**Background**

A contract spraying operator treats small, steep or wet fields that a tractor can't enter. It needs a battery-powered agricultural spraying multirotor drone, carried to the field by van and worked by one person. The operator runs and repairs its own fleet, which already uses packs of 22.2 V and 16 Ah. They measure 136 × 136 × 62 mm, weigh 2 kg each and have a flexible lead.

**Goals**

- Carry 10 litres of liquid and spray it out in no more than 4 minutes.
- Hover for at least 8 minutes with a full tank, with a fifth of the battery energy left.
- Give full thrust of at least 1.8 times the laden weight, for gusts and hard stops.
- Fold and unfold by hand, without tools.
- Let packs be changed without tools between flights, and blades and spray tips with hand keys in the field.
- Fill from a hose of 50 mm outside diameter.

**Constraints**

- Take-off mass no more than 25 kg with the tank full, the limit for the operator's licence.
- No more than 2.3 m across the turning rotors.
- Folded, with the spray gear on, no more than 1.1 × 1.3 m in plan, to fit the van's floor.
- Stand without tipping on a track that slopes 15 degrees.
- Survive a landing at three times the laden weight, taken on one side.
- Work in drifting crop chemicals, dust and dew. Electronics must be closed against spray mist.
- 150 aircraft a year. The maker is a small machining and sheet-metal shop. It can't make carbon laminate, and only a few pieces can have moulds of their own.

The designer's answer:

**What has to be lifted**

The 25 kg limit less 10 kg of liquid leaves 15 kg for the aircraft with its packs. At 25 kg the weight is 245 N, so I need 1.8 × 245 = 441 N of thrust. A motor of the 72 mm stator class on a 610 mm propeller should give 95 N at its peak. Four rotors would each have to give 110 N, so four are too few. Eight in a ring, with the same 90 mm between propeller tips, would span about 2.44 m, over the 2.3 m limit. Six give 570 N and span 2.01 m.

Each motor drives its hub directly. A laden hover needs about 1.2 N m at 4,100 rpm, against 1.3 N m rated and 2.5 N m at the peak. That continuous margin is thin, and only a thrust stand will settle it. The 80 A controllers are limited to the motor's 47 A.

Two of the operator's packs in series give 44.4 V and 2 × 22.2 × 16 = 710 Wh. Four packs would hover longer but add another 4 kg, which the mass limit can't bear. The power board makes the series link, so pulling either plug cuts every drive.

**Getting two metres into a van**

The rotor axes stand 708 mm out along the arms, so fixed arms can't meet 1.1 × 1.3 m. Folding them down fails too. The hinge is 346 mm above the ground and the arm reaches 524 mm beyond it. So the arms swing sideways, 108 degrees, all the same way round the body. Each goes home once the next is part of the way.

At full thrust the hinge sees 95 N × 0.472 m = 45 N m. I consider a locking pin across the hinge. With 0.1 mm of play at 20 mm from the pivot, the rotor would move 2.4 mm. Instead a sleeve slides over the closed hinge and screws onto the arm until it bears on the root's collar, which takes out the play. Its section of 36 mm outside and 32.12 mm inside has a modulus of 1,680 mm³, so the bending stress is 27 MPa. An O-ring drags on the sleeve against vibration. Whether that is enough is to be tested on a shaker; if the sleeve creeps, it needs a catch. Inside, two short pins replace one long one and leave the middle free for the wires. Disc springs and friction washers hold an unlocked arm where it is put.

With no carbon laminate, the arm tubes are 6061-T6, 30 mm with a 1.2 mm wall. Just past the bonded plug the moment is 95 N × 0.390 m = 37 N m, over 752 mm³: 49 MPa. The root is worse off. At its outer clamp 54 N m acts on 912 mm³, which gives 59 MPa, and the 3.5 mm hole for the retaining screw can triple that locally to about 180 MPa. That is under the 240 MPa yield and, on top of the root, it is compression, but it is where I would look for cracks first. Its fatigue life has to be worked out before release.

**Blades that fold**

Each blade turns on a 12 mm boss of the hub. The boss ends in a reamed hole of the hub plate, so base and plate share the pull. A 39 g blade with its centre of mass 121 mm out, at 5,900 rpm, pulls 0.039 × 618² × 0.121 = 1.8 kN. A boss held only at its base would take all of that in bending. Two M5 screws release the plate for a blade change.

The blades are fibre-filled PA6. At 900 of each hand a year they justify injection moulds, and the collar round the pivot has 5 degrees of draft. Hubs are milled from 7075.

**Liquid low, packs above it**

One tank hangs between the legs under the centre. Two side tanks would need to empty evenly to keep the aircraft level. The packs lie in a tray on the tank's deck, go in from the tail and are held by two straps. On top of the shell they would cover the satellite receiver.

The tank is rotationally moulded HDPE, which suits a closed shape with a 2.5 mm wall at 150 a year. The process scatters in size, so the tray and pump plate have slots over the moulded-in inserts. The process gives no accurate threads, so both necks are turned and spin welded on. The filler's bore is 66 mm, which leaves 8 mm round a 50 mm hose.

Eight tips at 0.4 l/min take 3.2 l/min at 3 bar, within the bought diaphragm pump's 5 l/min. They sit in pairs on four of the arms, on brackets that stand across the flight path.

The legs are 20 × 1.5 mm tube, splayed 22 degrees to a 424 mm track. If one skid takes three times the estimated 264 N laden weight, each of its two legs takes 396 N, or 148 N across its axis. Even with no bracing from the tank, 148 N × 268 mm over 375 mm³ gives 106 MPa.

**Centre, cables and mist**

Two laser-cut 7075 plates, 2 mm thick and 44 mm apart, hold each arm in two milled split clamps. The shell is two vacuum-formed ASA halves, because forming tools are simple and the shell carries no flight load. Foam closes the seam, the nacelles and the openings for legs and power sockets. The power board is lacquered.

Power and throttle wires run inside the arms, through a rubber bush at each end. Between the bushes an aramid braid covers them, as their silicone alone would cut easily if a fold pinched it. Hoses run outside under ties, where a leak shows. Motors, controllers, pump, flow meter, fittings, camera and avionics are bought.

**Building and mending**

The lower plate gets the clamps' lower halves, the sockets and the power board first. Arms with their motors are laid in and plugged in, and the upper plate closes the clamps. Then come lower shell, camera and legs, the built-up tank, skids, nozzles, avionics, canopy and propellers. The packs go in last.

Blades and nozzles come off outside. A motor's leads are soldered to its controller, so a motor change is bench work. A whole arm needs the canopy and upper plate off. I accept the first to keep connectors out of the narrow mounts, and the second because the upper plate closes all the clamps.

**Check against the brief**

- Carrying 10 litres: missed within the 25 kg limit, as the mass below shows. That the tank holds 10 litres is to be tested by filling.
- Spraying time: 10 / 3.2 = 3.1 minutes at the tips' rated flow; to be tested, as the pump must hold 3 bar at the tips.
- Hover: 710 Wh × 0.8 / 3.55 kW = 9.6 minutes; to be tested, as the power is an estimate.
- Thrust: missed with the present plugs. 570 N against 264 N is 2.2 times on the motor's expected peak; to be tested, also with packs run down. It draws about 250 A for seconds through pack plugs rated at 110 A. Thrust goes with the power to the 2/3, so 110 A gives only 570 × (110 / 250)^(2/3) = 330 N, or 1.25 times. An overheated plug could drop the aircraft, so plugs rated for such bursts must replace them, on the packs too. Which plug, and how its socket fits between the legs, has to be worked out, and the operator has to agree, as its fleet uses the same packs.
- Take-off mass: missed. With aluminium plates and tubes I estimate 16.9 kg dry, 1.9 kg over budget, and 26.9 kg full. Until weight comes out, it may fly with only about 8 litres, less what the new plugs, guard and controller covers add; as the dry mass is an estimate, a weighing must set the fill. Bought carbon tubes and plates save only part of that, so the milled arm parts must be lightened too and their strength reworked; if it falls short, would 8 litres a flight do for the buyer?
- Span: 2.01 m; met.
- Folded size: about 0.99 × 1.18 m with nozzles on; met.
- Folding and pack changes without tools: met. The sleeves and straps work by hand.
- Blades and tips changed in the field: met for the tips, whose caps turn off by hand. Blades come off with a key, but they are matched in pairs and balanced with their hub, so how smoothly a rotor runs after a field change is to be tested.
- Filling hose: met, with a 66 mm bore, but the hose has to lean forward by about 10 degrees to pass the camera above.
- Slope: the feet reach 199 mm fore and aft. Even with all the mass at the top, 457 mm up, and 50 mm off the middle, it tips only at 18 degrees, against the 15 asked; met.
- Hard landing: the leg tubes hold, at 106 MPa against a yield of 240 MPa. The skids, the lower plate, the bolted joints, and the tank clamps that grip the legs by friction, are to be tested.
- Mist: missed at the motor controllers, which are lacquered but lie in mounts that are open below. Covers must close them, and the cooling has to be worked out with these on. The shell is to be tested with a spray rig.
- Crop chemicals, dust and dew: not shown. The folds and motor mounts are bare aluminium, so a finish that resists all three and keeps the sleeves' threads from seizing has to be chosen and tried.
- Making: no carbon laminate, and only blades, tank, shell and skid feet need moulds; met. Whether the shop has the hours to mill 150 sets a year has to be worked out.

Other weak spots remain. The pump and outlet elbow hang only about 38 mm above the ground, so it needs a flat landing place. A stone could break the elbow and spill crop chemicals, so both need a guard underneath, which adds weight. That need is missed: the guard has to pass a landing's push to the legs, not to the tank, and let the strainer out for cleaning, and how it can do both has to be worked out. The motors have no fuses, because a blown one would drop the aircraft, and I rely on the packs' protection boards. A board that trips in flight drops it too, so their trip current must be checked with the packs' maker against the 250 A bursts. The wires at the folds need watching for pinching, and the foam blade holders must come off before flight. A pinched wire could bring it down, so the aramid braid through each fold is to be tested by repeated folding and locking. In case a holder is forgotten, the flight controller refuses take-off until the motor controllers report all six rotors turning; to be tested with a holder left on a rotor of each hand.

**Overweight, and grounded for now**

The new plugs, the guard, the controller covers and the lighter parts are not in the model that follows. The plugs, guard and covers hold up its release, and so do the arm root's fatigue life, the packs' trip current, the finish for the bare aluminium, and the tests of the braids, the sleeves and the take-off check; the weight holds up flights with a full tank.

design.py (build123d, millimetres) builds the pieces and their assembly, and ends with product, the parts list, where each made piece names the folder of its shop programs. Its other words: bodies: what moves as one, the first standing still; joins: how the copies of a body hold; joints: a tree, each at 0 in the pose drawn; stops: copies that meet at the end of a range; order: each copy with the way it comes from, and how far; show: about six seconds of the product at work; beside: lies by the product; carries: the load of its use; yearly: how many are made in a year; spec: the ratings, loads, sizes and flows of such a product; drives: what moves each axis; tools: tool points with their payload; balances: it walks, flies, swims or balances; harnesses: wires and cables with their ends, holds and runs, cut to length. Part 1 of 3:

FILE: design.py
"""Six-rotor crop sprayer with a 10 litre tank, folding arms, folding blades and eight nozzles. The nose points to -y."""

import functools
import math

from build123d import *


# Layout. An arm's frame has x along the tube from the aircraft's centre, and z along its rotor's axis.
AZIMUTHS = (300, 240, 180, 120, 60, 0)  # rotors 1 to 6; the first two arms are red, the other four carry nozzles
SPINS = (1, -1, 1, -1, 1, -1)  # 1 is anticlockwise from above
VALLEYS = (30, 90, 150, 210, 270, 330)  # midway between the arms
ARM_Z = 325  # where the arms' axes meet
DIHEDRAL = 5
FOLD_X = 236
ROTOR_X = 708

# Screw threads
PITCH = {3: 0.5, 4: 0.7, 5: 0.8}
CLEAR = {3: 3.4, 4: 4.5}
SINK_D = 6.8  # countersink for ISO 10642 M3
CLINCH_D = 4.2  # hole for an M3 clinch nut

# Shell
SEAM_Z = 342
SEAM_GAP, SEAM_GASKET_T = 2, 3
SHELL_R = 165
SHELL_WALL = 1.5
SHELL_TRIM = 1.5  # each half's widest line lies this far past the seam, which gives it draft
CANOPY_H = 58
BELLY_H, BELLY_FLAT = 47.5, 114
BELLY_Z = SEAM_Z - BELLY_H
NACELLE_D, NACELLE_END, NACELLE_BLEND = 43, 197, 32
TAB_ANGLES = (30, 150, 210, 330)
TAB_SCREW_R, TAB_SCREW_Z, TAB_SCREW_DIP = 164.4, -6, 9  # where a canopy screw's head bears, square to the shell
POST_L = 15  # posts that carry the lower shell
POSTS = [(0, -104), (0, 104), (-84, -12), (84, -12)]
GROMMETS = [(107, -29), (-107, -29)]  # pump driver, flow meter
GROMMET, SMALL_GROMMET = (20, 15, 25), (12, 8, 16)  # hole, bore and flange
SHELL_GROMMET = (8, 5, 12)  # each cable is sealed into its own with silicone
SEAL_X, SEAL_T, SEAL_W, SEAL_H, SEAL_BORE = 190, 5, 41, 38, 27.6  # the foam ring in each nacelle
LEG_WINDOW, LEG_WINDOW_X = (47, 34), 102  # the shell goes on over the slanting leg sockets
LEG_SEAL_T, LEG_SEAL_GRIP, LEG_SEAL_Z, LEG_SEAL_TILT = 6, 1, 297, 6  # the foam plug in each window
LEG_SEAL_BORE, LEG_SEAL_OFFSET = (24.5, 24), -4.2
AERIAL_ANGLES, AERIAL_R, AERIAL_Z, AERIAL_DIP = (42, 138), 150, -33.2, 46  # where an aerial's foot bears, square to the shell, behind each rear leg
AERIAL_HOLE, AERIAL_D, AERIAL_FOOT, AERIAL_BARB, AERIAL_L = 6.5, 9, 12, 4, 55

# Centre frame
PLATE_T, PLATE_GAP = 2, 44
LOWER_Z = BELLY_Z + SHELL_WALL + POST_L  # undersides of the three plates
UPPER_Z = LOWER_Z + PLATE_T + PLATE_GAP
ACCESS_Z = UPPER_Z + PLATE_T
FLOOR_Z = LOWER_Z + PLATE_T
PLATE_REACH, PLATE_TIP = 145, 50
OPENING_R, ACCESS_R, ACCESS_SCREW_R = 60, 74, 68
CLAMP_R = (95, 138)  # inner and outer arm clamp
CLAMP_T, CLAMP_W, CLAMP_SLIT, CLAMP_SCREW_Y = 10, 46, 1, 19
BOARD_R, BOARD_T, BOARD_POST_L = 52, 2, 10  # the power board is a hexagon with a flat toward each arm
BOARD_POST_R, BOARD_POST_ANGLES, BOARD_HOLE = 52, (30, 90, 210, 270), 3.2
PACK_LEAD_GAP, PACK_LEAD_HOLE = 14, 5.2
XT60_R, THROTTLE_AT = 38, (42.5, 14.5)  # the pads of an arm's two sockets
BOARD_SOCKETS = {"J1": (9, 11), "J2": (-9, 11), "J15": (0, -14), "J16": (22, -15), "J17": (-20, -15)}  # packs (from below), flight controller, pump driver, power module
BOARD_Z = FLOOR_Z + BOARD_POST_L
THROTTLE_HOLE, SUPPLY_HOLE, VIDEO_HOLE, METER_HOLE = (-46, -4), (42, -29), (-18, -48), (-80, -30)  # where leads come up to the avionics

# Fold
# The arms wrap sideways round the body; the sleeve covers all but the root's collar.
FOLD_RANGE, FOLD_AHEAD = 108, 60  # an arm goes home once the next one is part of the way
TUBE_D = 30
TUBE_WALL = 1.2
ROOT_START = -148
ROOT_BORE, FORK_BORE, KNUCKLE_BORE = 27, 18, 24
COLLAR_L = 4
SLEEVE_D, SLEEVE_X = 36, (-32, 38)
LOCK_D, LOCK_PITCH, LOCK_L, LOCK_TRAVEL = 32, 1.5, 10, 57  # thread M32 x 1.5
RELIEF_D, RELIEF_L = 29.8, 3  # behind the thread
LOCK_SINK = 0.4  # the sleeve's thread is countersunk this far past its root
SPIGOT_D, SLEEVE_BORE = 32.04, 32.12
LOCK_RING, RING_X, RING_GROOVE = (29.5, 1.5), 21.5, 2  # an O-ring drags on the sleeve, so that shaking cannot undo it
LEAD_IN_L, LEAD_IN_ANGLE = 2, 15  # in the sleeve's mouth, for that ring, to ISO 3601-2
FORK_DEPTH, FOLD_GAP = 23, 18.5  # from the pivot to the root's and the knuckle's shoulder
EARS_W, EAR_R, WIRE_SLOT, SHOULDER_T = 18, 21, 11, 5
FRICTION_D, FRICTION_T = 21, 0.5  # a washer between each ear and its cheek of the fork
FORK_W, FORK_TIP = EARS_W + 2 * FRICTION_T, 11
STOP_FLAT, STOP_RUN_OUT, FORK_R = 22.5, 3, 10  # each cheek has a flat edge and a round corner on the side that the arm folds to
HEEL_X, HEEL_BEVEL = FORK_TIP + 1, FOLD_RANGE - 90  # the knuckle's heels, beside its ears, land on those edges
FOLD_PIN_D, EAR_HOLE, FORK_HOLE = 8.03, 8, 8.1
FOLD_PIN_L, FOLD_PIN_FLANGE = 7.5, (11, 0.8)
DISC_D, DISC_BORE, DISC_T, DISC_H = 16, 8.2, 0.9, 1.05  # a disc spring, 1.25 high when free, presses each washer with 790 N: the fold holds 4.5 N m
DISC_SEAT_D, DISC_SEAT_Y = 16.5, WIRE_SLOT / 2 + FOLD_PIN_L - DISC_H
RETAINING_HOLE = 3.5
PLUG_D, PLUG_L = 27.4, 44  # what is bonded into a tube's end
TUBE_PIN_D, TUBE_PIN_L, TUBE_PIN_HOLE, TUBE_PIN_X = 4, 6, 4.1, 18  # from the tube's end
BUSH_D, BUSH_BORE, BUSH_T = 28.2, 7, 6
BUSH_X = (FOLD_X + ROOT_START + 22, ROTOR_X - 45)  # each is reached from its open end of the arm
WEEP_X, WEEP_D = BUSH_X[1] + 5, 3  # drains what the outer bush holds back
TUBE_START = FOLD_X + SLEEVE_X[1]

# Motor mount, from the point where the rotor's axis crosses the tube's
GRIP_X, GRIP_D = (-30, 42), 35
TUBE_L = ROTOR_X + GRIP_X[1] - TUBE_START
FLANGE_W, FLANGE_Z = 49, (3.5, -5)  # the split clamp's flanges: top of the saddle's, underside of the cap's
HANGER_PAD_W, HANGER_PAD_Z, HANGER_SCREW_X, HANGER_SINK_D = 18, -18.5, (12, 24), 8
CLOCKING_PIN_X = 29  # keeps the motor upright on its tube
MOUNT_W, MOUNT_TAIL, MOUNT_TAIL_W = 50, -60, 40
MOUNT_Z = (15.5, 18, 28, 31)  # underside, top of the clamp's deck, ceiling, top
MOUNT_SCREWS = [(x, y) for x in (-25.5, 37.5) for y in (-20.5, 20.5)]
PINCH_SCREWS = [(sum(GRIP_X) / 2, y) for _, y in MOUNT_SCREWS[:2]]  # between them, tapped into the saddle's flanges
MOUNT_THREAD = (8, 10)  # tapped and drilled depth
MOUNT_STEP = GRIP_X[0] - 0.5  # where the seat on the clamp begins
WIRE_HOLE_X, WIRE_HOLE_D = 14, 18
PHASE_HOLE, PHASE_HOLE_D = (24, 12), 14
ESC_X, ESC_W, ESC_SCREWS = (-57.5, -4), 32, [(-45, -10), (-45, 10)]
END_CAP_L, END_PLUG_L, SCALLOP_D, SCALLOP_R = 10, 10, 8, 19.5
END_BORE, END_FLOOR, END_SCREW_X = 21, 3, GRIP_X[1] - END_PLUG_L / 2

# Motor, from its mounting face
MOTOR_D, MOTOR_H, STATOR_D = 80, 21, 72
MOTOR_BAND = (3.5, 14.5)
MOTOR_SCREW_R = 15  # four M3 on a 30 circle
BEARING = (12, 24, 6)  # 6901
BEARING_Z, BEARING_TUBE_D, CIRCLIP_GROOVE = (2.5, 9.5), 28, 11.5
PILOT_D, HUB_SCREW_X = 6, 9
HUB_Z = MOUNT_Z[3] + MOTOR_H

# Propeller. Stations: distance from the pivot, trailing edge, leading edge, pitch angle, edge thickness, crown.
HUB_L, HUB_W, HUB_BASE, HUB_WEB, HUB_PLATE_T = 62, 26, 3, 9.4, 2
PIVOT_THREAD = 9.5
HUB_SEAT, HUB_SEAT_D = 7.5, 6  # where the hub screws' heads bear
PIVOT_Y = 20
PIVOT_D, PIVOT_FILLET = 12, 0.5
PIVOT_TIP_D, PIVOT_TIP_L, PIVOT_TIP_HOLE = 7.95, 1.8, 8  # each boss ends in a reamed hole of the hub plate
WASHER_D, WASHER_BORE, WASHER_T = 20, 13, 0.5
WAVE_D, WAVE_BORE, WAVE_T, WAVE_GAP = 18, 12.2, 0.2, 0.8  # a wave spring, 1.38 high when free, presses each blade between its washers with 25 N
BLADE_ROOT_W, BLADE_ROOT_T = 30, 4.5
EYE_D, EYE_H, EYE_DRAFT = 21.4, 9, 5  # the collar round the pivot, where the stress gathers
HUB_PLATE_Z = HUB_BASE + EYE_H + 2 * WASHER_T + WAVE_GAP
BLADE_STATIONS = [(14, -15, 15, 0, 4.5, 0), (28, -16, 15, 5, 3.8, 0.6), (48, -21, 16, 14, 2, 2.3), (73, -29, 20, 18, 1, 3), (103, -30, 21, 16, 0.9, 2.6),
                  (143, -27, 19, 12, 0.9, 2.1), (188, -22, 16, 10, 0.9, 1.5), (233, -17, 12, 8, 0.9, 1), (266, -13, 8, 7, 0.9, 0.7), (285, -9, 2, 7, 0.9, 0.4)]
HOLDER_X, HOLDER_LEAN, HOLDER_TRAVEL = 540, 20, 100
HOLDER_T, HOLDER_W, HOLDER_Z, HOLDER_SLOT = 20, 96, (-38, 74), (58.5, 68.5)
HOLDER_BORE = 28  # grips the tube

# Nozzle gear, from the point where the stem's axis crosses the tube's
HANGER_X = sum(HANGER_SCREW_X) / 2
HANGER_D, HANGER_THREAD = 20, (8, 10)
STEM_D, STEM_Z, STEM_FLATS = 20, (-70, -34), 14
SWIVEL_D, SWIVEL_L, SWIVEL_DEPTH = 10, 14, 15
DIMPLE_D, DIMPLE_R, THUMB_Z = 3.1, 3.5, -41  # the thumb screw's tip enters one of six dimples, which sets the bracket square on any arm
BRACKET_T, BRACKET_SLOT, BRACKET_TOP, BRACKET_SCREW_Z = 3, 3.2, -56, -62
BRACKET_SLOT_Y, BRACKET_HEAD_HOLE = (BRACKET_T - BRACKET_SLOT) / 2, 6.5  # the screw's head passes the stem's front prong and clamps the bracket to the rear one
NOZZLE_X, NOZZLE_Z, NOZZLE_W, NOZZLE_HOLES = 105, -85, 18, 11
NOZZLE_INLET = (-18, 0, 6)
TEE_REACH, TEE_HOLE, TEE_FOOT = 20, 10, 9.5  # push-in tee: port, screw hole and seat from its centre
TIE_X = range(355, 620, 130)  # cable ties that hold a hose to its arm

# Landing gear. A leg's frame has z up the leg from the skid's axis.
TRACK, SKID_L, SKID_Z = 424, 400, 14
SPLAY = 22
LEG_Y = 55
LEG_D, LEG_WALL = 20, 1.5
LEG_Z = (18, 298)
LEG_BOLT_Z, BOLT_HOLE = (28, 281), 3.2
LEG_SEAT, LEG_SPIGOT_D = 20.2, 16.7  # what goes over and into a tube
SKID_TEE_D, SKID_TEE_W, SKID_TEE_TOP = 25, 24, 42
FERRULE_D, FERRULE_WALL, FERRULE_L = 24, 1.9, 20
SOCKET_D, SOCKET_HEAD_D, SOCKET_Z = 25, 32, (268, 311)  # mouth and underside of the head
SOCKET_SCREW_X, SOCKET_THREAD = 8, (9.5, 11.5)  # tapped and drilled depth
FOOT_L, FOOT_END, FOOT_TAPER = 80, 5, 12
TANK_CLAMP_T, TANK_CLAMP_PINCH_X, TANK_CLAMP_LUG, TANK_CLAMP_SLIT = 8, 18, 12, 2

# Camera
CAMERA_W, CAMERA_H = 80, 25
CAMERA_Y, CAMERA_Z = -166, 304  # the middle of its face
CAMERA_DEPTH, CAMERA_TAIL = 25, 46
CAMERA_SCREWS = [(-22, -129), (22, -129)]
CAMERA_LEAD = (0, -126)
LAMP_X, LAMP_D, LENS_D = 25, 12, 14

# Tank
TANK_WALL = 2.5
TANK_EDGE = 12
TANK_TOP, TANK_WAIST, TANK_KEEL = 214, 150, 86  # heights of the deck, the widest line and the sump
TANK_HALF = (118, 144, 72)  # half widths at those heights
HOPPER_Z, HOPPER_V, HOPPER_RISE = 46, 28, 14  # the V of the front underside: its apex amidships, its flanks, its rise to the nose
TANK_NOSE, TANK_TAIL = -230, 236
FILLER_Y, FILLER_D, FILLER_PITCH, FILLER_BORE = -176, 80, 3, 66
SHOULDER_Z, FILLER_TOP = 194, 217  # the platform that the neck stands on, and the neck's rim
OUTLET_Y, OUTLET_D, OUTLET_PITCH, OUTLET_BORE, OUTLET_Z = -15, 36, 2, 24, 72
NECK_WALL, NECK_FLANGE = 2, 2
BEAD_W, BEAD_H = 0.8, 0.6  # a narrow bead on each rim lets a hand squeeze the gasket
VENT_AT, VENT_D = (80, 168, TANK_TOP), 10  # in the deck, so that the room above the filler's platform fills too
RECESS_Y, RECESS_W, RECESS_TOP = -180, 88, 168  # the arch in the nose
NOSE_PAD_Z, PUMP_PAD_Z, LEDGE_Z = 112, 94, 146  # flat seats in the underside
DECK_Z = 217  # the top of the four bosses under the tray
INSERT_FLATS, INSERT_L, INSERT_THREAD, INSERT_WAIST = 10, 10, 8.5, (8.5, 3)  # blind M4 inserts, moulded in; what is screwed on bears on their faces
INSERT_CLEAR, INSERT_SLOT, INSERT_WASHER = 5, 8, (9, 4.3, 0.8)  # the slots of tray and pump plate take 1% of scatter in the tank's size
DECK_INSERTS = [(x, y) for x in (-82, 82) for y in (-100, 130)]
LEDGE_X = 124
LEDGE_INSERTS = [(x, y) for x in (LEDGE_X, -LEDGE_X) for y in (-LEG_Y, LEG_Y)]
PUMP_INSERTS = [(x, y) for x in (-30, 30) for y in (72, 206)]
NOSE_INSERTS = [(-24, -160), (8, -160)]

# Caps, from the face that presses the gasket
GASKET_T, GASKET_FITTED, GASKET_GRIP = 2, 1.7, 0.9  # each gasket springs into the relief behind its cap's thread
CAP_D, CAP_SKIRT, CAP_TOP = 90, 18, 4
CAP_BOSS_D, CAP_BOSS_H = 14, 2
CAP_FLUTES, FLUTE_D, FLUTE_R = 12, 12, 49.5
CAP_RELIEF, DRAIN_RELIEF, RELIEF_DEPTH = 5, 4, 0.25  # behind the threads
DRAIN_D, DRAIN_SKIRT, DRAIN_TOP = 44, 13, 10
DRAIN_FLUTES, DRAIN_FLUTE_R, DRAIN_FLUTE_L = 8, 26.5, 13
PORT_D, PORT_PITCH = 9.73, 0.907  # G1/8
STRAINER_D, STRAINER_FLANGE, STRAINER_SEAT = 20, 27, 2
ELBOW_H, ELBOW_REACH = 15, 23.5

# Pump line under the tank's tail
PUMP_PLATE_T, PUMP_THREAD = 3, 8.5
PUMP_TOP = PUMP_PAD_Z - PUMP_PLATE_T
TEE_POST_L = 20
LINE_DROP = TEE_POST_L + TEE_FOOT  # from the plate to the axis of meter, pump and tee
METER_Y, METER_REACH, METER_SCREWS = 86, 25, [(-12, 0), (12, 0)]
PUMP_Y, PUMP_REACH, PUMP_TAIL, PUMP_SCREWS = 167, 36, -105, [(x, y) for x in (-48, -12) for y in (-20, 20)]
MAIN_TEE_Y = 243
CLIP_AT, CLIP_EYE, CLIP_T = (-27, 102), (-9, 0, -3.7), 2  # holds the pump's cable

# Pump driver in the nose, from the middle of its back
DRIVER = (47, 24, 40)
DRIVER_AT = (-8, RECESS_Y - 4, 129)
DRIVER_SCREWS = [(-15, 6), (15, 6)]
DRIVER_GLAND = (29, -12, -15)
SHEET_T, BEND_R = 2, 2  # its bracket and the battery tray
DRIVER_BRACKET = (DRIVER[0] + 4, NOSE_PAD_Z - SHEET_T - DRIVER_AT[2], NOSE_INSERTS[0][1] + 7 - DRIVER_AT[1], DRIVER[2] / 2 + 3)  # width, underside, tail, top

# Battery tray and packs
PACK_W, PACK_T = 136, 62
TRAY_HALF, TRAY_Y = 71, (-127, 150)  # over the walls
TRAY_FRONT, TRAY_LIP, TRAY_END_W = 28, 9, 124  # the packs go in over the lip at the tail, and lie between it and the front wall
TRAY_WALL, TRAY_WALL_Y = 20, (-84, 112)
TRAY_LUG_X, TRAY_LUG_W, TRAY_LUG, TRAY_TEE = 98.5, 28, 27, (132, 229)  # a lug on each side, and y and z of its tee
POWER_Y = TRAY_Y[0] + SHEET_T + PACK_W  # where the two flight packs meet
PACK_Y, PACK_Z = (POWER_Y + PACK_W / 2, POWER_Y - PACK_W / 2), DECK_Z + SHEET_T + PACK_T / 2
LEAD_D, LEAD_X, LEAD_Z, BOOT_Z = 12, -90, 118, 96  # a standing pack's lead, where it leaves the case and where its boot ends
LEAD_L, LEAD_BEND = 118, 22  # every pack's lead, from boot to plug
POWER_PLUG, POWER_NOSE = (13, 26, 30), 8
POWER_X, POWER_Z = 100, 292  # a socket's mouth looks down from the belly, between two legs
POWER_HOOD, POWER_HOOD_Z = (23, 36), (6, 17)
POWER_EAR_X, POWER_EAR_T, POWER_SCREW_GAP = 6.5, 4, 46
POWER_GASKET_T = 3
FEED_TIE_X, FEED_TIE_GAP = 56, 18  # a tie through two slots of the lower plate holds each socket's wires
STRAP_W, STRAP_T, STRAP_X = 25, 1.5, 35
SPARES = [(-255, -309), (-91, -283)]  # the packs that stand on the floor
SPARES_TURN, SPARE_LEAD_TURN = 9, -18
REMOTE, REMOTE_AT = (144, 50, 70), (-180, -298)

X, Y, Z = Vector(1, 0, 0), Vector(0, 1, 0), Vector(0, 0, 1)
ORIGIN = Vector(0, 0, 0)
CUT = Mode.SUBTRACT


def sin(angle):
    return math.sin(math.radians(angle))


def cos(angle):
    return math.cos(math.radians(angle))


def tan(angle):
    return math.tan(math.radians(angle))


def spun(x, y, angle):
    """The point (x, y) turned about the origin."""
    return x * cos(angle) - y * sin(angle), x * sin(angle) + y * cos(angle)


def facing(point, way):
    """The place of a round piece whose own z is to point that way."""
    return Plane(point, z_dir=way).location


def leg_x(z):
    """How far out a leg's axis is at that height."""
    return TRACK / 2 - (z - SKID_Z) * tan(SPLAY)


def outline(corners, plane=Plane.XY, radius=0):
    """A sketch through the corners, which are rounded to the radius, or each to its own third number."""
    with BuildSketch(plane) as sketch:
        with BuildLine():
            Polyline([c[:2] for c in corners], close=True)
        make_face()
        for x, y, r in [(*c, radius)[:3] for c in corners]:
            if r:
                fillet(sketch.vertices().sort_by_distance((x, y))[0], r)
    return sketch.sketch


def both_sides(half):
    """The corners of one side, followed by their mirror images about the second axis."""
    return [*half, *[(-c[0], *c[1:]) for c in reversed(half) if c[0]]]


def turned(profile, way=Z, start=(0, 0, 0), mode=Mode.ADD):
    """Revolves the half section [(radius, distance along way), ...] about the line through start."""
    across = Plane(start, z_dir=way).x_dir
    revolve(outline(profile, Plane(start, x_dir=across, z_dir=across.cross(way))), Axis(start, way), mode=mode)


def rod(d, start, way, length, mode=Mode.ADD):
    """A round boss from start along way."""
    with Locations(Plane(start, z_dir=way)):
        Cylinder(d / 2, length, align=(Align.CENTER, Align.CENTER, Align.MIN), mode=mode)


def bore(d, start, way, depth):
    """A round hole from start along way."""
    rod(d, start, way, depth, CUT)


def tapped(d, start, way, depth, drilled):
    """A tapped hole, drilled on at its core size."""
    bore(d, start, way, depth)
    bore(d - PITCH[d], start, way, drilled)


def countersunk(start, way, depth, d=SINK_D):
    """A hole for a countersunk M3 screw."""
    turned([(0, 0), (d / 2, 0), (CLEAR[3] / 2, (d - CLEAR[3]) / 2), (CLEAR[3] / 2, depth), (0, depth)], way, start, CUT)


def holes(d, points):
    """Round holes in the sketch at hand."""
    with Locations(points):
        Circle(d / 2, mode=CUT)


def ring(outside, inside, length, way=Z):
    """A washer, bush or tube that starts at the origin."""
    with BuildPart() as part:
        rod(outside, ORIGIN, way, length)
        bore(inside, ORIGIN, way, length)
    return part.part


def slab(xs, ys, zs, radius=0, mode=Mode.ADD):
    """A block between those limits, its upright edges rounded to the radius."""
    corners = [(xs[0], ys[0]), (xs[1], ys[0]), (xs[1], ys[1]), (xs[0], ys[1])]
    extrude(outline(corners, Plane.XY.offset(zs[0]), radius), zs[1] - zs[0], dir=Z, mode=mode)


def about(width, middle=0):
    return middle - width / 2, middle + width / 2


# ---------------------------------------------------------------- Shell

@functools.cache
def saucer(side, inset=0):
    """The solid under the canopy (side 1) or over the lower shell (-1), from its widest line on, with six nacelles flowing out of it."""
    widest = Vector(0, 0, -side * SHELL_TRIM)
    with BuildPart() as skin:
        with BuildSketch(Plane(widest, x_dir=spun(1, 0, VALLEYS[0]), z_dir=spun(0, -1, VALLEYS[0]))):
            if side > 0:
                Ellipse(SHELL_R - inset, CANOPY_H + SHELL_TRIM - inset, rotation=180)
            else:
                with Locations((BELLY_FLAT, 0)):
                    Ellipse(SHELL_R - BELLY_FLAT - inset, BELLY_H + SHELL_TRIM - inset, rotation=180)
                Rectangle(2 * BELLY_FLAT, 2 * (BELLY_H + SHELL_TRIM - inset))
            split(bisect_by=Plane.YZ)
        revolve(axis=Axis.Z)
        with BuildSketch(*[Plane(widest + spun(SHELL_R - 20, 0, a), x_dir=-side * Z, z_dir=spun(1, 0, a)) for a in AZIMUTHS]):
            Circle(NACELLE_D / 2 - inset)
        extrude(amount=NACELLE_END + 28 - SHELL_R - inset)
        fillet([e for e in skin.edges().filter_by(GeomType.BSPLINE) if e.length < 4 * NACELLE_D], NACELLE_BLEND + inset)
        split(bisect_by=Plane(widest), keep=Keep.TOP if side > 0 else Keep.BOTTOM)
    return skin.part


def half_shell(side):
    """One wall of the saucer, trimmed at the seam and at the nacelles' mouths."""
    add(saucer(side))
    add(saucer(side, SHELL_WALL), mode=CUT)
    split(bisect_by=Plane.XY.offset(side * SEAM_GAP / 2), keep=Keep.TOP if side > 0 else Keep.BOTTOM)
    with PolarLocations(NACELLE_END + 10, len(AZIMUTHS)):
        Box(20, 2 * NACELLE_D, 2 * NACELLE_D, mode=CUT)


def make_canopy():
    with BuildPart() as canopy:
        half_shell(1)
    return canopy.part


def belly_windows():
    """Openings in the belly for the leg sockets and the power sockets"""
    with BuildSketch() as windows:
        with GridLocations(2 * LEG_WINDOW_X, 2 * LEG_Y, 2, 2):
            SlotOverall(*LEG_WINDOW)
        with Locations((POWER_X, POWER_Y), (-POWER_X, POWER_Y)):
            RectangleRounded(POWER_PLUG[0] + 2, POWER_PLUG[1] + 2, 5)
    return windows.sketch


def aerial_seat():
    return Pos(AERIAL_R, 0, AERIAL_Z) * Rot(0, 90 + AERIAL_DIP, 0)


def tab_screw(depth=0):
    """The place of a canopy screw, or of what lies that deep under its head."""
    return Pos(TAB_SCREW_R, 0, TAB_SCREW_Z) * Rot(0, 90 + TAB_SCREW_DIP, 0) * Pos(0, 0, -depth)


def camera_window():
    """A bead of silicone closes the gap round the camera"""
    with BuildSketch(Plane((0, CAMERA_Y + CAMERA_TAIL + 1, CAMERA_Z - SEAM_Z), x_dir=X, z_dir=-Y)) as window:
        SlotOverall(CAMERA_W + 2, CAMERA_H + 2)
    return window.sketch


def make_lower_shell():
    with BuildPart() as shell:
        half_shell(-1)
        extrude(belly_windows(), -2 * BELLY_H, mode=CUT)
        extrude(camera_window(), SHELL_R, mode=CUT)
        with Locations(POSTS):
            Hole(CLEAR[3] / 2)
        with Locations(GROMMETS):
            Hole(SHELL_GROMMET[0] / 2)
        with Locations([Rot(0, 0, a) * aerial_seat() for a in AERIAL_ANGLES]):
            Cylinder(AERIAL_HOLE / 2, 4 * SHELL_WALL, mode=CUT)
        with Locations([Rot(0, 0, a) * tab_screw() for a in TAB_ANGLES]):
            Cylinder(CLEAR[3] / 2, 4 * SHELL_WALL, mode=CUT)
    return shell.part


def make_canopy_tab():
    """Bonded into the canopy; it hangs down inside the lower shell and takes its screw"""
    room = SHELL_WALL + 0.05
    with BuildPart() as tab:
        with BuildSketch(Plane.XZ.rotated((0, 0, -4))):
            with Locations((0, -SHELL_TRIM)):
                Ellipse(SHELL_R - room, CANOPY_H + SHELL_TRIM - room, rotation=180)
            add(outline([(154, 2), (SHELL_R, 2), (SHELL_R, 14), (154, 14)]), mode=Mode.INTERSECT)
        revolve(axis=Axis.Z, revolution_arc=8)
        with BuildSketch(Plane.XZ.rotated((0, 0, -2))):
            with Locations((BELLY_FLAT, SHELL_TRIM)):
                Ellipse(SHELL_R - BELLY_FLAT - room, BELLY_H + SHELL_TRIM - room, rotation=180)
            add(outline([(154.5, 3), (162.5, 3), (163, TAB_SCREW_Z - 5), (154.5, TAB_SCREW_Z - 5)]), mode=Mode.INTERSECT)
        revolve(axis=Axis.Z, revolution_arc=4)
        with Locations(tab_screw()):
            Cylinder(2, 24, mode=CUT)
    return tab.part


def make_seam_gasket():
    """The strip between the two rims, from one nacelle to the next"""
    with BuildPart() as gasket:
        with BuildSketch():
            for inset, mode in ((0.1, Mode.ADD), (2.1, CUT)):
                with BuildSketch(mode=mode) as rim:
                    Circle(SHELL_R - inset)
                    with PolarLocations(SHELL_R, 6, VALLEYS[0]):
                        Rectangle(100, NACELLE_D - 2 * inset)
                    fillet([v for v in rim.vertices() if Vector(v).length < SHELL_R and abs(v.Y) > 1], NACELLE_BLEND + inset)
            add(outline([(0, 0), spun(NACELLE_END, 0, -30), (NACELLE_END / cos(30), 0), spun(NACELLE_END, 0, 30)]), mode=Mode.INTERSECT)
        extrude(amount=SEAM_GASKET_T)
    return gasket.part


def make_arm_seal():
    """Closes a nacelle round the arm's root"""
    with BuildPart() as seal:
        with BuildSketch(Plane.YZ):
            SlotOverall(SEAL_W, SEAL_H)
            Circle(SEAL_BORE / 2, mode=CUT)
        extrude(amount=SEAL_T)
    return seal.part


def make_leg_seal():
    """Closes a window in the belly round its leg socket"""
    with BuildPart() as seal:
        with BuildSketch():
            SlotOverall(*[size + 2 * LEG_SEAL_GRIP for size in LEG_WINDOW])
            with Locations((LEG_SEAL_OFFSET, 0)):
                SlotOverall(*LEG_SEAL_BORE, mode=CUT)
        extrude(amount=LEG_SEAL_T / 2, both=True)
    return seal.part


# ---------------------------------------------------------------- Tank

def grown(corners, plane, by):
    """A sketch through the corners with every side moved outward by that much."""
    with BuildSketch(plane) as sketch:
        add(outline(corners))
        if by:
            offset(amount=by, kind=Kind.INTERSECTION)
    return sketch.sketch


def tank_pocket(corners, plane, depth, inset):
    """A round-edged block that is pressed into the tank's skin."""
    with BuildPart() as pocket:
        extrude(grown([(*c, 8)[:3] for c in corners], plane.offset(-inset), inset), depth + 2 * inset, dir=plane.z_dir)
        fillet(pocket.faces().filter_by(plane).edges(), 6 + inset)
    return pocket.part


def tank_inserts():
    """The mouth of each threaded insert and the way it faces: deck, side ledges, pump pad, nose pad."""
    seats = [(DECK_INSERTS, DECK_Z, Z), (LEDGE_INSERTS, LEDGE_Z, -Z), (PUMP_INSERTS, PUMP_PAD_Z, -Z), (NOSE_INSERTS, NOSE_PAD_Z, -Z)]
    return [(Vector(x, y, z), way) for points, z, way in seats for x, y in points]


def tank_boss(d, height, inset):
    """A boss that stands on the tank's skin, with a radius at its foot."""
    r, blend = d / 2 - inset, 1 + inset
    with BuildPart() as boss:
        turned([(0, -1), (r + blend + 1, -1), (r + blend + 1, 0), (r, 0, min(blend, height - 0.5)), (r, height), (0, height)], start=(0, 0, -inset))
    return boss.part


def insert_seat(inset=0):
    """The outside of an insert, a hexagon with a waist, or with an inset the wall that wraps round it."""
    waist, width = INSERT_WAIST
    with BuildPart() as seat:
        if inset:
            hexagon(INSERT_FLATS + 2 * inset, -INSERT_L - inset, INSERT_L + inset)
            fillet(seat.edges().filter_by(Axis.Z), 2 * inset)
            fillet(seat.faces().sort_by(Axis.Z)[0].edges(), inset)
        else:
            rod(waist, ORIGIN, -Z, INSERT_L)
            for z in (-INSERT_L, (width - INSERT_L) / 2):
                hexagon(INSERT_FLATS, z, (INSERT_L - width) / 2)
    return seat.part


@functools.cache
def tank_body(inset=0):
    """The tank's outside, or with an inset of one wall the room in it."""
    deck, waist, keel = TANK_HALF
    with BuildPart() as body:
        section = both_sides([(keel, TANK_KEEL), (waist, TANK_WAIST), (deck, TANK_TOP)])
        side = [(TANK_NOSE, TANK_WAIST), (TANK_NOSE + 24, NOSE_PAD_Z), (-140, NOSE_PAD_Z), (-50, TANK_KEEL - 1), (TANK_TAIL - 14, TANK_KEEL - 1), (TANK_TAIL, TANK_WAIST),
                (TANK_TAIL - 16, TANK_TOP + 1), (-122, TANK_TOP + 1), (TANK_NOSE + 3, SHOULDER_Z + 10)]
        plan = both_sides([(60, TANK_NOSE - 4), (waist + 8, -96), (waist + 8, 84), (76, TANK_TAIL + 4)])
        hopper = both_sides([(0, 0), (200, 200 * tan(HOPPER_V)), (200, 300)])
        extrude(grown(section, Plane.XZ, -inset), 300, both=True)
        extrude(grown(side, Plane.YZ, -inset), 300, both=True, mode=Mode.INTERSECT)
        extrude(grown(plan, Plane.XY, -inset), 300, both=True, mode=Mode.INTERSECT)
        extrude(grown(hopper, Plane((0, 0, HOPPER_Z), x_dir=X, z_dir=(0, -cos(HOPPER_RISE), sin(HOPPER_RISE))), -inset), 350, both=True, mode=Mode.INTERSECT)
        step = [e for e in body.edges().filter_by(Axis.X) if abs(e.center().Y - side[2][0]) < 2]
        fillet(step, 40 + inset)
        fillet([e for e in body.edges() if not (e.geom_type == GeomType.LINE and abs(e.center().X) < 1 and abs(e.center().Y - side[2][0]) < 10)], TANK_EDGE - inset)
        # The filler's platform between two shoulders, and the arch under it
        add(tank_pocket(both_sides([(50, SHOULDER_Z), (90, TANK_TOP + 20)]), Plane.XZ.offset(-FILLER_Y - 54), 140, inset), mode=CUT)
        fillet(body.edges(Select.NEW), 5 - inset)
        add(tank_pocket(both_sides([(RECESS_W / 2 + 5, 60), (RECESS_W / 2, RECESS_TOP, 22)]), Plane.XZ.offset(-RECESS_Y), 80, inset), mode=CUT)
        fillet(body.edges(Select.NEW), 6 - inset)
        # Seats for the pump plate and the four leg clamps
        add(tank_pocket([(20, 60), (290, 60), (290, PUMP_PAD_Z), (48, PUMP_PAD_Z)], Plane.YZ.offset(-130), 260, inset), mode=CUT)
        fillet(body.edges(Select.NEW), 6 - inset)
        for x, y in LEDGE_INSERTS:
            s = math.copysign(1, x)
            add(tank_pocket([(x - 18 * s, 100), (x + 50 * s, 100), (x + 50 * s, LEDGE_Z), (x - 16 * s, LEDGE_Z)], Plane.XZ.offset(-y - 22), 44, inset), mode=CUT)
            fillet(body.edges(Select.NEW), 6 - inset)
        add([Pos(x, y, TANK_TOP) * tank_boss(28, DECK_Z - TANK_TOP, inset) for x, y in DECK_INSERTS])
        seat = insert_seat(inset)
        add([facing(mouth, way) * seat for mouth, way in tank_inserts()], mode=CUT)
        if inset:
            fillet(body.edges(Select.NEW), 1)
    return body.part


def tank_openings():
    """Diameter, mouth and way in of the holes for the two necks and the vent."""
    return [(FILLER_BORE + 2 * NECK_WALL, (0, FILLER_Y, SHOULDER_Z), -Z), (OUTLET_BORE + 2 * NECK_WALL, (0, OUTLET_Y, TANK_KEEL), Z), (VENT_D, VENT_AT, -Z)]


def make_tank():
    with BuildPart() as tank:
        add(tank_body())
        add(tank_body(TANK_WALL), mode=CUT)
        for d, mouth, way in tank_openings():
            bore(d, mouth, way, 2 * TANK_WALL)
    return tank.part


def neck(d, pitch, inside, height):
    """A threaded neck whose flange is spin welded to the tank's skin at z = 0"""
    r, core, spigot, relief = d / 2, d / 2 - 0.7 * pitch, inside / 2 + NECK_WALL, NECK_FLANGE + 1.5 * pitch
    rim, (inner, outer) = height - BEAD_H, about(BEAD_W, (inside + d - pitch) / 4)
    with BuildPart() as part:
        turned([(inside / 2, -TANK_WALL), (spigot, -TANK_WALL), (spigot, 0), (r + 3, 0), (r + 3, NECK_FLANGE), (core, NECK_FLANGE), (core, relief), (r, relief),
                (r, rim - pitch / 2), (r - pitch / 2, rim), (outer + BEAD_H, rim), (outer, height), (inner, height), (inner - BEAD_H, rim), (inside / 2, rim)])
    return part.part


def make_filler_neck():
    return neck(FILLER_D, FILLER_PITCH, FILLER_BORE, FILLER_TOP - SHOULDER_Z)


def make_outlet_neck():
    return neck(OUTLET_D, OUTLET_PITCH, OUTLET_BORE, TANK_KEEL - OUTLET_Z)


# ---------------------------------------------------------------- Blades

def aerofoil(hand, x, trail, lead, pitch, edge, crown):
    """A blade's section: a flat face, a crowned back and two blunt edges. hand 1 turns anticlockwise, seen from above."""
    def point(share, rise):
        y = lead + share * (trail - lead)
        return hand * y, y * tan(pitch) + rise

    back = [point(share, edge / 2 + crown * lift) for share, lift in ((0, 0), (0.1, 1.7), (0.55, 0.9), (1, 0))]
    with BuildSketch(Plane.YZ.offset(x)) as section:
        with BuildLine():
            Bezier(*back)
            Polyline(back[-1], point(1, -edge / 2), point(0, -edge / 2), back[0])
        make_face()
    return section.sketch


def blade(hand):
    """Its eye bears twice the pull at full thrust. Blades are weighed and paired within 0.1 g, and each propeller is balanced on a mandrel."""
    shank = BLADE_STATIONS[0][0]
    with BuildPart() as part:
        loft([aerofoil(hand, *station) for station in BLADE_STATIONS])
        with BuildSketch():
            Circle(BLADE_ROOT_W / 2)
            split(bisect_by=Plane.YZ, keep=Keep.BOTTOM)
            Rectangle(shank, BLADE_ROOT_W, align=(Align.MIN, Align.CENTER))
        extrude(amount=BLADE_ROOT_T / 2, both=True)
        with BuildSketch():
            Circle(EYE_D / 2)
        extrude(amount=EYE_H / 2, both=True, taper=EYE_DRAFT)
        Hole(PIVOT_D / 2 + 0.1)
    return part.part


def make_blade_ccw():
    return blade(1)


def make_blade_cw():
    return blade(-1)


# ---------------------------------------------------------------- Centre frame
# Plates and tubes are aluminium, as the shop has no carbon laminate

def clamp_screws(radii=CLAMP_R):
    return [spun(r, y, a) for r in radii for a in AZIMUTHS for y in (-CLAMP_SCREW_Y, CLAMP_SCREW_Y)]


def socket_screws():
    return [(side * leg_x(LOWER_Z) + x, y) for side in (1, -1) for y in (-LEG_Y, LEG_Y) for x in (-SOCKET_SCREW_X, SOCKET_SCREW_X)]


def power_screws():
    return [(side * (POWER_X + POWER_EAR_X), y) for side in (1, -1) for y in about(POWER_SCREW_GAP, POWER_Y)]


def on_circle(r, angles):
    return [spun(r, 0, a) for a in angles]


def plate_blank():
    """The twelve-sided outline of both centre plates, with the clamps' holes."""
    add(outline([spun(PLATE_REACH, y, a) for a in sorted(AZIMUTHS) for y in about(PLATE_TIP)], radius=6))
    holes(CLEAR[3], clamp_screws())


def make_lower_plate():
    with BuildPart() as plate:
        with BuildSketch():
            plate_blank()
            holes(CLEAR[3], POSTS + on_circle(BOARD_POST_R, BOARD_POST_ANGLES))
            holes(CLEAR[4], socket_screws())
            holes(CLINCH_D, CAMERA_SCREWS + power_screws())
            holes(SMALL_GROMMET[0], GROMMETS)
            with Locations((0, POWER_Y)), GridLocations(2 * FEED_TIE_X, FEED_TIE_GAP, 2, 2):
                SlotOverall(7, 3, mode=CUT)
            holes(10, [CAMERA_LEAD])
            holes(76, [(0, 0)])
        extrude(amount=PLATE_T)
    return plate.part


def make_upper_plate():
    with BuildPart() as plate:
        with BuildSketch():
            plate_blank()
            holes(CLEAR[3], on_circle(CLAMP_R[1], AZIMUTHS))
            holes(CLINCH_D, on_circle(ACCESS_SCREW_R, VALLEYS))
            holes(SMALL_GROMMET[0], [METER_HOLE])
            holes(2 * OPENING_R, [(0, 0)])
        extrude(amount=PLATE_T)
    return plate.part


def make_access_plate():
    with BuildPart() as plate:
        with BuildSketch():
            add(outline(on_circle(ACCESS_R / cos(15), range(15, 360, 30)), radius=6))
            holes(CLEAR[3], on_circle(ACCESS_SCREW_R, VALLEYS))
            holes(GROMMET[0], [THROTTLE_HOLE])
            holes(SMALL_GROMMET[0], [SUPPLY_HOLE, VIDEO_HOLE])
        extrude(amount=PLATE_T)
    return plate.part


def clamp_height(r):
    """The height of an arm's axis over the lower plate, that far from the centre."""
    return round(ARM_Z + r * tan(DIHEDRAL) - FLOOR_Z, 2)


def clamp_bore(r):
    with Locations(Plane((0, 0, clamp_height(r)), x_dir=Y, z_dir=(cos(DIHEDRAL), 0, sin(DIHEDRAL)))):
        Cylinder(TUBE_D / 2, 2 * CLAMP_T, mode=CUT)


def saddle(r):
    with BuildPart() as part:
        slab(about(CLAMP_T), about(CLAMP_W), (0, clamp_height(r) - CLAMP_SLIT / 2))
        clamp_bore(r)
        for y in (-CLAMP_SCREW_Y, CLAMP_SCREW_Y):
            bore(3, (0, y, 0), Z, PLATE_GAP)  # M3, tapped from both ends
    return part.part


def clamp_cap(r, retaining):
    with BuildPart() as part:
        slab(about(CLAMP_T), about(CLAMP_W), (clamp_height(r) + CLAMP_SLIT / 2, PLATE_GAP))
        clamp_bore(r)
        for y in (-CLAMP_SCREW_Y, CLAMP_SCREW_Y):
            bore(CLEAR[3], (0, y, 0), Z, PLATE_GAP)
        if retaining:
            bore(3, ORIGIN, Z, PLATE_GAP)  # M3: the screw's tip keeps the arm from turning or pulling out
    return part.part


def make_inner_saddle():
    return saddle(CLAMP_R[0])


def make_outer_saddle():
    return saddle(CLAMP_R[1])


def make_inner_cap():
    return clamp_cap(CLAMP_R[0], False)


def make_outer_cap():
    return clamp_cap(CLAMP_R[1], True)


def make_power_board():
    with BuildPart() as board:
        with BuildSketch():
            add(outline(on_circle(BOARD_R / cos(30), VALLEYS)))
            holes(BOARD_HOLE, on_circle(BOARD_POST_R, BOARD_POST_ANGLES))
            with Locations(BOARD_SOCKETS["J1"], BOARD_SOCKETS["J2"]):  # the packs' leads are soldered in here
                holes(PACK_LEAD_HOLE, [(0, y) for y in about(PACK_LEAD_GAP)])
        extrude(amount=BOARD_T)
    return board.part


# ---------------------------------------------------------------- Arm and fold

def make_arm_root():
    shank, collar, spigot, seat = TUBE_D / 2, SLEEVE_D / 2, SPIGOT_D / 2, SLEEVE_X[0]
    with BuildPart() as root:
        turned([(0, ROOT_START), (shank - 0.5, ROOT_START), (shank, ROOT_START + 0.5), (shank, seat - COLLAR_L), (collar, seat - COLLAR_L), (collar, seat),
                (spigot, seat), (spigot, FORK_TIP - 1), (spigot - 1, FORK_TIP), (0, FORK_TIP)], X)
        bore(ROOT_BORE, (ROOT_START, 0, 0), X, seat - ROOT_START)
        bore(FORK_BORE, (seat, 0, 0), X, FORK_TIP - seat)
        slab((-FORK_DEPTH, FORK_TIP), about(FORK_W), about(SLEEVE_D), mode=CUT)
        edge = [(-STOP_FLAT, -collar), (-STOP_FLAT, -FORK_TIP, STOP_RUN_OUT), (FORK_TIP, -FORK_TIP, FORK_R), (FORK_TIP, 0), (collar, 0), (collar, -collar)]
        extrude(outline(edge, Plane.XZ), collar, both=True, mode=CUT)
        bore(FORK_HOLE, (0, -collar, 0), Y, SLEEVE_D)
        for way in (Y, -Y):
            bore(DISC_SEAT_D, way * DISC_SEAT_Y, way, collar)
        bore(RETAINING_HOLE, (retaining_x(), 0, 0), Y, collar)
    return root.part


def retaining_x():
    """Where the upright retaining screw crosses the root's wall, from the fold."""
    return round((CLAMP_R[1] + (TUBE_D + ROOT_BORE) / 4 * sin(DIHEDRAL)) / cos(DIHEDRAL) - FOLD_X, 1)


def wire_way():
    """The slot through the knuckle's shoulder"""
    with BuildSketch(Plane.YZ.offset(FOLD_GAP)) as slot:
        SlotOverall(KNUCKLE_BORE - 2, WIRE_SLOT - 0.4, rotation=90)
    return slot.sketch

def make_knuckle():
    """The arm's half of the fold. Its ears' square corners are the open stop, its heels' bevels the folded one"""
    spigot, lock, plug, end = SPIGOT_D / 2, LOCK_D / 2, PLUG_D / 2, SLEEVE_X[1]
    relief, groove, (before, behind) = end - LOCK_L, LOCK_RING[0] / 2, about(RING_GROOVE, RING_X)
    with BuildPart() as knuckle:
        turned([(0, -FORK_DEPTH), (spigot, -FORK_DEPTH), (spigot, before), (groove, before), (groove, behind), (spigot, behind),
                (spigot, relief - RELIEF_L), (RELIEF_D / 2, relief - RELIEF_L), (RELIEF_D / 2, relief), (lock, relief), (lock, end - 1), (lock - 1, end),
                (plug, end), (plug, end + PLUG_L - 0.5), (plug - 0.5, end + PLUG_L), (0, end + PLUG_L)], X)
        bore(KNUCKLE_BORE, (end + PLUG_L, 0, 0), -X, end + PLUG_L - FOLD_GAP - SHOULDER_T)
        slab((-FORK_DEPTH, FOLD_GAP), about(WIRE_SLOT), about(SLEEVE_D), mode=CUT)
        for side in (1, -1):
            slab((-FORK_DEPTH, HEEL_X), about(10, side * (EARS_W / 2 + 5)), about(SLEEVE_D), mode=CUT)
            with Locations(Rot(0, -HEEL_BEVEL, 0) * Pos(0, side * EARS_W, 0)):
                Box(2 * FORK_TIP, EARS_W, 2 * SLEEVE_D, mode=CUT)
        extrude(wire_way(), SHOULDER_T, mode=CUT)
        with BuildSketch(Plane.XZ):  # the other corners swing past the root's shoulder
            Rectangle(FORK_DEPTH, FORK_DEPTH, align=Align.MAX)
            with Locations((EAR_R - FORK_DEPTH, 0)):
                Circle(EAR_R, mode=CUT)
        extrude(amount=EARS_W, both=True, mode=CUT)
        bore(EAR_HOLE, (0, -lock, 0), Y, LOCK_D)
        bore(TUBE_PIN_D, (end + TUBE_PIN_X, -lock, 0), Y, LOCK_D)
    return knuckle.part


def make_fold_pin():
    """Pressed into an ear from inside. Its screw seats on its end, which sets the disc spring's height"""
    r, flange, thick = FOLD_PIN_D / 2, FOLD_PIN_FLANGE[0] / 2, FOLD_PIN_FLANGE[1]
    with BuildPart() as pin:
        turned([(2.5, -thick), (flange - 0.4, -thick), (flange, 0.4 - thick), (flange, 0), (r, 0), (r, FOLD_PIN_L - 0.3), (r - 0.3, FOLD_PIN_L), (2.5, FOLD_PIN_L)])  # M5
    return pin.part


def make_lock_sleeve():
    """Its plain end rides onto the O-ring each time the arm is locked. Tumbling rounds the lead-in's edges"""
    r, inside, (start, end) = SLEEVE_D / 2, SLEEVE_BORE / 2, SLEEVE_X
    mouth = inside + LEAD_IN_L * tan(LEAD_IN_ANGLE)
    with BuildPart() as sleeve:
        turned([(mouth, start), (r - 0.4, start), (r, start + 0.4), (r, end - 1), (r - 1, end), (LOCK_D / 2 + LOCK_SINK, end), (LOCK_D / 2, end - LOCK_SINK),
                (LOCK_D / 2, end - LOCK_L), (inside, end - LOCK_L), (inside, start + LEAD_IN_L)], X)
    return sleeve.part


def tube_top_holes():
    """Under the motor's saddle: for the wires and for the clocking pin."""
    return [(d, ROTOR_X + x - TUBE_START) for d, x in ((WIRE_HOLE_D, WIRE_HOLE_X), (TUBE_PIN_HOLE, CLOCKING_PIN_X))]


def tube_bottom_holes():
    """The weep hole, and the hole for the end cap's screw."""
    return [(WEEP_D, WEEP_X - TUBE_START), (CLEAR[3], ROTOR_X + END_SCREW_X - TUBE_START)]


def make_arm_tube():
    with BuildPart() as tube:
        rod(TUBE_D, ORIGIN, X, TUBE_L)
        bore(TUBE_D - 2 * TUBE_WALL, ORIGIN, X, TUBE_L)
        bore(TUBE_PIN_HOLE, (TUBE_PIN_X, 0, -TUBE_D), Z, 2 * TUBE_D)
        for d, x in tube_top_holes():
            bore(d, (x, 0, 0), Z, TUBE_D)
        for d, x in tube_bottom_holes():
            bore(d, (x, 0, 0), -Z, TUBE_D)
    return tube.part


def make_cable_bush():
    """Closes an end of the arm and grips its wires. It is slid along them once they are drawn through"""
    return ring(BUSH_D, BUSH_BORE, BUSH_T, X)


def motor_clamp_section(side):
    """The extrusion of the saddle over the tube (side 1), with its deck, or of the cap under it (-1), with the hanger's pad."""
    blocks = [(MOUNT_W, *MOUNT_Z[:2]), (FLANGE_W, 0, FLANGE_Z[0])] if side > 0 else [(HANGER_PAD_W, HANGER_PAD_Z, 0), (FLANGE_W, FLANGE_Z[1], 0)]
    with BuildSketch() as section:
        Circle(GRIP_D / 2)
        for width, low, high in blocks:
            add(outline(both_sides([(width / 2, low), (width / 2, high)])))
        if side > 0:  # the neck widens to bear the mount's walls
            add(outline(both_sides([(13, 8), (ESC_W / 2 + 2.5, MOUNT_Z[0]), (ESC_W / 2 + 2.5, MOUNT_Z[1])])))
        Circle(TUBE_D / 2, mode=CUT)
        with Locations((0, side * (CLAMP_SLIT - GRIP_D) / 2)):
            Rectangle(2 * MOUNT_W, GRIP_D, mode=CUT)
    return section.sketch


def motor_clamp_half(side):
    extrude(Plane.YZ.offset(GRIP_X[0]) * motor_clamp_section(side), GRIP_X[1] - GRIP_X[0], dir=X)
    for x, y in MOUNT_SCREWS:
        bore(CLEAR[3], (x, y, 0), side * Z, GRIP_D)


def make_motor_saddle():
    with BuildPart() as half:
        motor_clamp_half(1)
        bore(WIRE_HOLE_D, (WIRE_HOLE_X, 0, 0), Z, GRIP_D)
        bore(TUBE_PIN_D, (CLOCKING_PIN_X, 0, 0), Z, GRIP_D)
        for x, y in PINCH_SCREWS:
            bore(3, (x, y, 0), Z, FLANGE_Z[0])  # M3
    return half.part


def hanger_sinks():
    """The countersinks in the cap's trough; the screws' heads lie just under the tube."""
    return [(x, 0, (HANGER_SINK_D - SINK_D - TUBE_D) / 2 - 0.1) for x in HANGER_SCREW_X]


def make_motor_cap():
    with BuildPart() as half:
        motor_clamp_half(-1)
        for x, y in [*PINCH_SCREWS, (END_SCREW_X, 0)]:
            bore(CLEAR[3], (x, y, 0), -Z, GRIP_D)
        for mouth in hanger_sinks():
            countersunk(mouth, -Z, GRIP_D, HANGER_SINK_D)
    return half.part


def mount_room():
    """The pocket for the controller and its leads"""
    narrow, wide = ESC_W / 2 + 0.5, MOUNT_W / 2 - 2
    half = [(MOUNT_TAIL + 2, narrow, 3.5), (-21, narrow, 2), (-21, wide, 3.5), (33, wide, 3.5), (33, narrow, 2), (GRIP_X[1] - 2, narrow, 3.5)]
    return outline([(x, -y, r) for x, y, r in half] + half[::-1])


def make_motor_mount():
    """A box, open below, that carries the motor and cools the controller. Silicone fills the hole round the motor's leads"""
    under, deck, ceiling, top = MOUNT_Z
    half = [(MOUNT_TAIL, MOUNT_TAIL_W / 2), (MOUNT_TAIL + 14, MOUNT_W / 2), (GRIP_X[1], MOUNT_W / 2)]
    with BuildPart() as mount:
        extrude(outline([(x, -y) for x, y in half] + half[::-1], Plane.XY.offset(under), 2), top - under, dir=Z)
        slab((MOUNT_STEP, GRIP_X[1]), about(MOUNT_W), (under, deck), mode=CUT)
        extrude(mount_room(), ceiling, dir=Z, mode=CUT)
        bore(PHASE_HOLE_D, (*PHASE_HOLE, 0), Z, top)
        for x, y in motor_screws():
            countersunk((x, y, ceiling), Z, top - ceiling)
        for x, y in MOUNT_SCREWS:
            tapped(3, (x, y, deck), Z, *MOUNT_THREAD)
        for x, y in ESC_SCREWS:
            bore(CLEAR[3], (x, y, ceiling), Z, top - ceiling)
    return mount.part


def make_end_cap():
    r, plug, hollow = GRIP_D / 2, PLUG_D / 2, END_BORE / 2
    with BuildPart() as cap:
        turned([(hollow, -END_PLUG_L), (plug - 0.5, -END_PLUG_L), (plug, 0.5 - END_PLUG_L), (plug, 0), (r, 0), (r, 4), (r - 2, 6), (11, 6), (8, END_CAP_L), (0, END_CAP_L),
                (0, END_FLOOR), (hollow, END_FLOOR)], X)
        for y, z in on_circle(SCALLOP_R, VALLEYS):
            bore(SCALLOP_D, (0, y, z), X, END_CAP_L)
        bore(3, (-END_PLUG_L / 2, 0, 0), -Z, r)  # M3
    return cap.part


def make_blade_holder():
    """Pushed on from the side over the tube and the two folded blades, for transport."""
    half, (low, high), (under, over) = HOLDER_W / 2, HOLDER_Z, HOLDER_SLOT
    with BuildPart() as holder:
        with BuildSketch(Plane.YZ):
            add(outline(both_sides([(half - 22, low, 10), (half, low + 20, 10), (half, high, 5)])))
            Circle(HOLDER_BORE / 2, mode=CUT)
            add(outline([(0, -12), (20, -12), (half + 1, -16), (half + 1, 16), (20, 12), (0, 12)]), mode=CUT)
            with Locations((-TUBE_D / 2, 0)):  # room for the hose
                SlotOverall(18, 16, mode=CUT)
            with Locations((0, (under + over) / 2)):
                SlotOverall(HOLDER_W - 10, over - under, mode=CUT)
                Rectangle(HOLDER_W, 5, align=(Align.MIN, Align.CENTER), mode=CUT)
        extrude(amount=HOLDER_T / 2, both=True)
    return holder.part


# ---------------------------------------------------------------- Motor and hub

def motor_screws():
    return on_circle(MOTOR_SCREW_R, range(45, 360, 90))


def make_motor_base():
    seat, tube, (low, high) = BEARING[1] / 2, BEARING_TUBE_D / 2, BEARING_Z
    with BuildPart() as base:
        turned([(seat, 0), (31, 0), (36, 2), (36, 3), (19, 3), (19, 6), (tube, 6), (tube, high + BEARING[2]), (seat, high + BEARING[2]),
                (seat, high), (seat - 1, high), (seat - 1, low + BEARING[2]), (seat, low + BEARING[2])])
        with Locations([spun(*PHASE_HOLE, a) for a in range(0, 360, 45)]):  # air inlets; the leads pass through one
            Hole(PHASE_HOLE_D / 2)
        for x, y in motor_screws():
            bore(3, (x, y, 0), Z, 6)
    return base.part


def make_motor_stator():
    """Twenty-four wound teeth"""
    r = STATOR_D / 2
    with BuildPart() as stator:
        turned([(BEARING_TUBE_D / 2, 6), (20, 6), (21, 4), (r - 2, 4), (r - 1, 5), (r, 5), (r, 16), (r - 1, 16), (r - 2, 17), (21, 17), (20, 15), (BEARING_TUBE_D / 2, 15)])
        with PolarLocations(r - 6, 24):
            Box(16, 1, 2 * MOTOR_H, mode=CUT)
    return stator.part


def make_motor_magnet_ring():
    return ring(MOTOR_D, STATOR_D + 0.8, MOTOR_BAND[1] - MOTOR_BAND[0])


def make_motor_bell():
    shaft, groove, rim, low, high = BEARING[0] / 2, CIRCLIP_GROOVE / 2, MOTOR_BAND[1], BEARING_Z[0], BEARING_Z[1] + BEARING[2]
    with BuildPart() as bell:
        turned([(0, low - 2), (shaft, low - 2), (shaft, low - 1.1), (groove, low - 1.1), (groove, low), (shaft, low), (shaft, high), (7.7, high), (7.7, 16), (17, 16), (19, 17.5), (36.5, 17.5), (36.5, rim),
                (MOTOR_D / 2, rim), (MOTOR_D / 2, 18.5), (35, 20), (16, MOTOR_H), (PILOT_D / 2 - 0.02, MOTOR_H), (PILOT_D / 2 - 0.02, MOTOR_H + 3), (0, MOTOR_H + 3)])
        with BuildSketch(Plane.XY.offset(rim)):
            with PolarLocations(27, 6):
                RectangleRounded(12, 18, 4)
        extrude(amount=MOTOR_H, mode=CUT)
        for x in (-HUB_SCREW_X, HUB_SCREW_X):
            bore(3, (x, 0, MOTOR_H), -Z, MOTOR_H - high)
    return bell.part


def make_bearing_inner_ring():
    return ring(15.8, BEARING[0], BEARING[2])


def make_bearing_outer_ring():
    r, width = BEARING[1] / 2, BEARING[2]
    with BuildPart() as outer:
        turned([(7.95, 0.3), (r - 1.4, 0.3), (r - 1.4, 0), (r, 0), (r, width), (r - 1.4, width), (r - 1.4, width - 0.3), (7.95, width - 0.3)])
    return outer.part


def make_motor_circlip():
    with BuildPart() as clip:
        with BuildSketch():
            with Locations((0, 0.4)):
                Circle(7.2)
            with Locations((0, -6.6)):
                RectangleRounded(9, 3.6, 1)
            Circle(CIRCLIP_GROOVE / 2, mode=CUT)
            Rectangle(3.3, 9, align=(Align.CENTER, Align.MAX), mode=CUT)
        extrude(amount=1)
    return clip.part


def make_motor_controller():
    """Its heat plate is screwed to the mount's ceiling, on thermal paste."""
    with BuildPart() as esc:
        slab(ESC_X, about(ESC_W), (MOUNT_Z[1] + 0.3, MOUNT_Z[2]), 3.5)
        for x, y in ESC_SCREWS:
            bore(3, (x, y, MOUNT_Z[2]), -Z, 7)
    return esc.part


def make_hub():
    """Each blade turns on a boss; base and hub plate share its pull of 1.8 kN at full thrust. The web between the roots is their stop at both ends."""
    with BuildPart() as hub:
        with BuildSketch():
            SlotOverall(HUB_L, HUB_W, rotation=90)
        extrude(amount=HUB_BASE)
        slab(about(HUB_W), about(HUB_WEB), (HUB_BASE, HUB_PLATE_Z))
        for y in (-PIVOT_Y, PIVOT_Y):
            rod(PIVOT_D, (0, y, 0), Z, HUB_PLATE_Z)
            fillet(hub.edges(Select.NEW).filter_by_position(Axis.Z, *about(1, HUB_BASE)), PIVOT_FILLET)
            rod(PIVOT_TIP_D, (0, y, HUB_PLATE_Z), Z, PIVOT_TIP_L)
            tapped(5, (0, y, HUB_PLATE_Z + PIVOT_TIP_L), -Z, PIVOT_THREAD, HUB_PLATE_Z + PIVOT_TIP_L)
        bore(PILOT_D, ORIGIN, Z, HUB_PLATE_Z)
        for x in (-HUB_SCREW_X, HUB_SCREW_X):
            bore(CLEAR[3], (x, 0, 0), Z, HUB_SEAT)
            bore(HUB_SEAT_D, (x, 0, HUB_SEAT), Z, HUB_SEAT)
    return hub.part
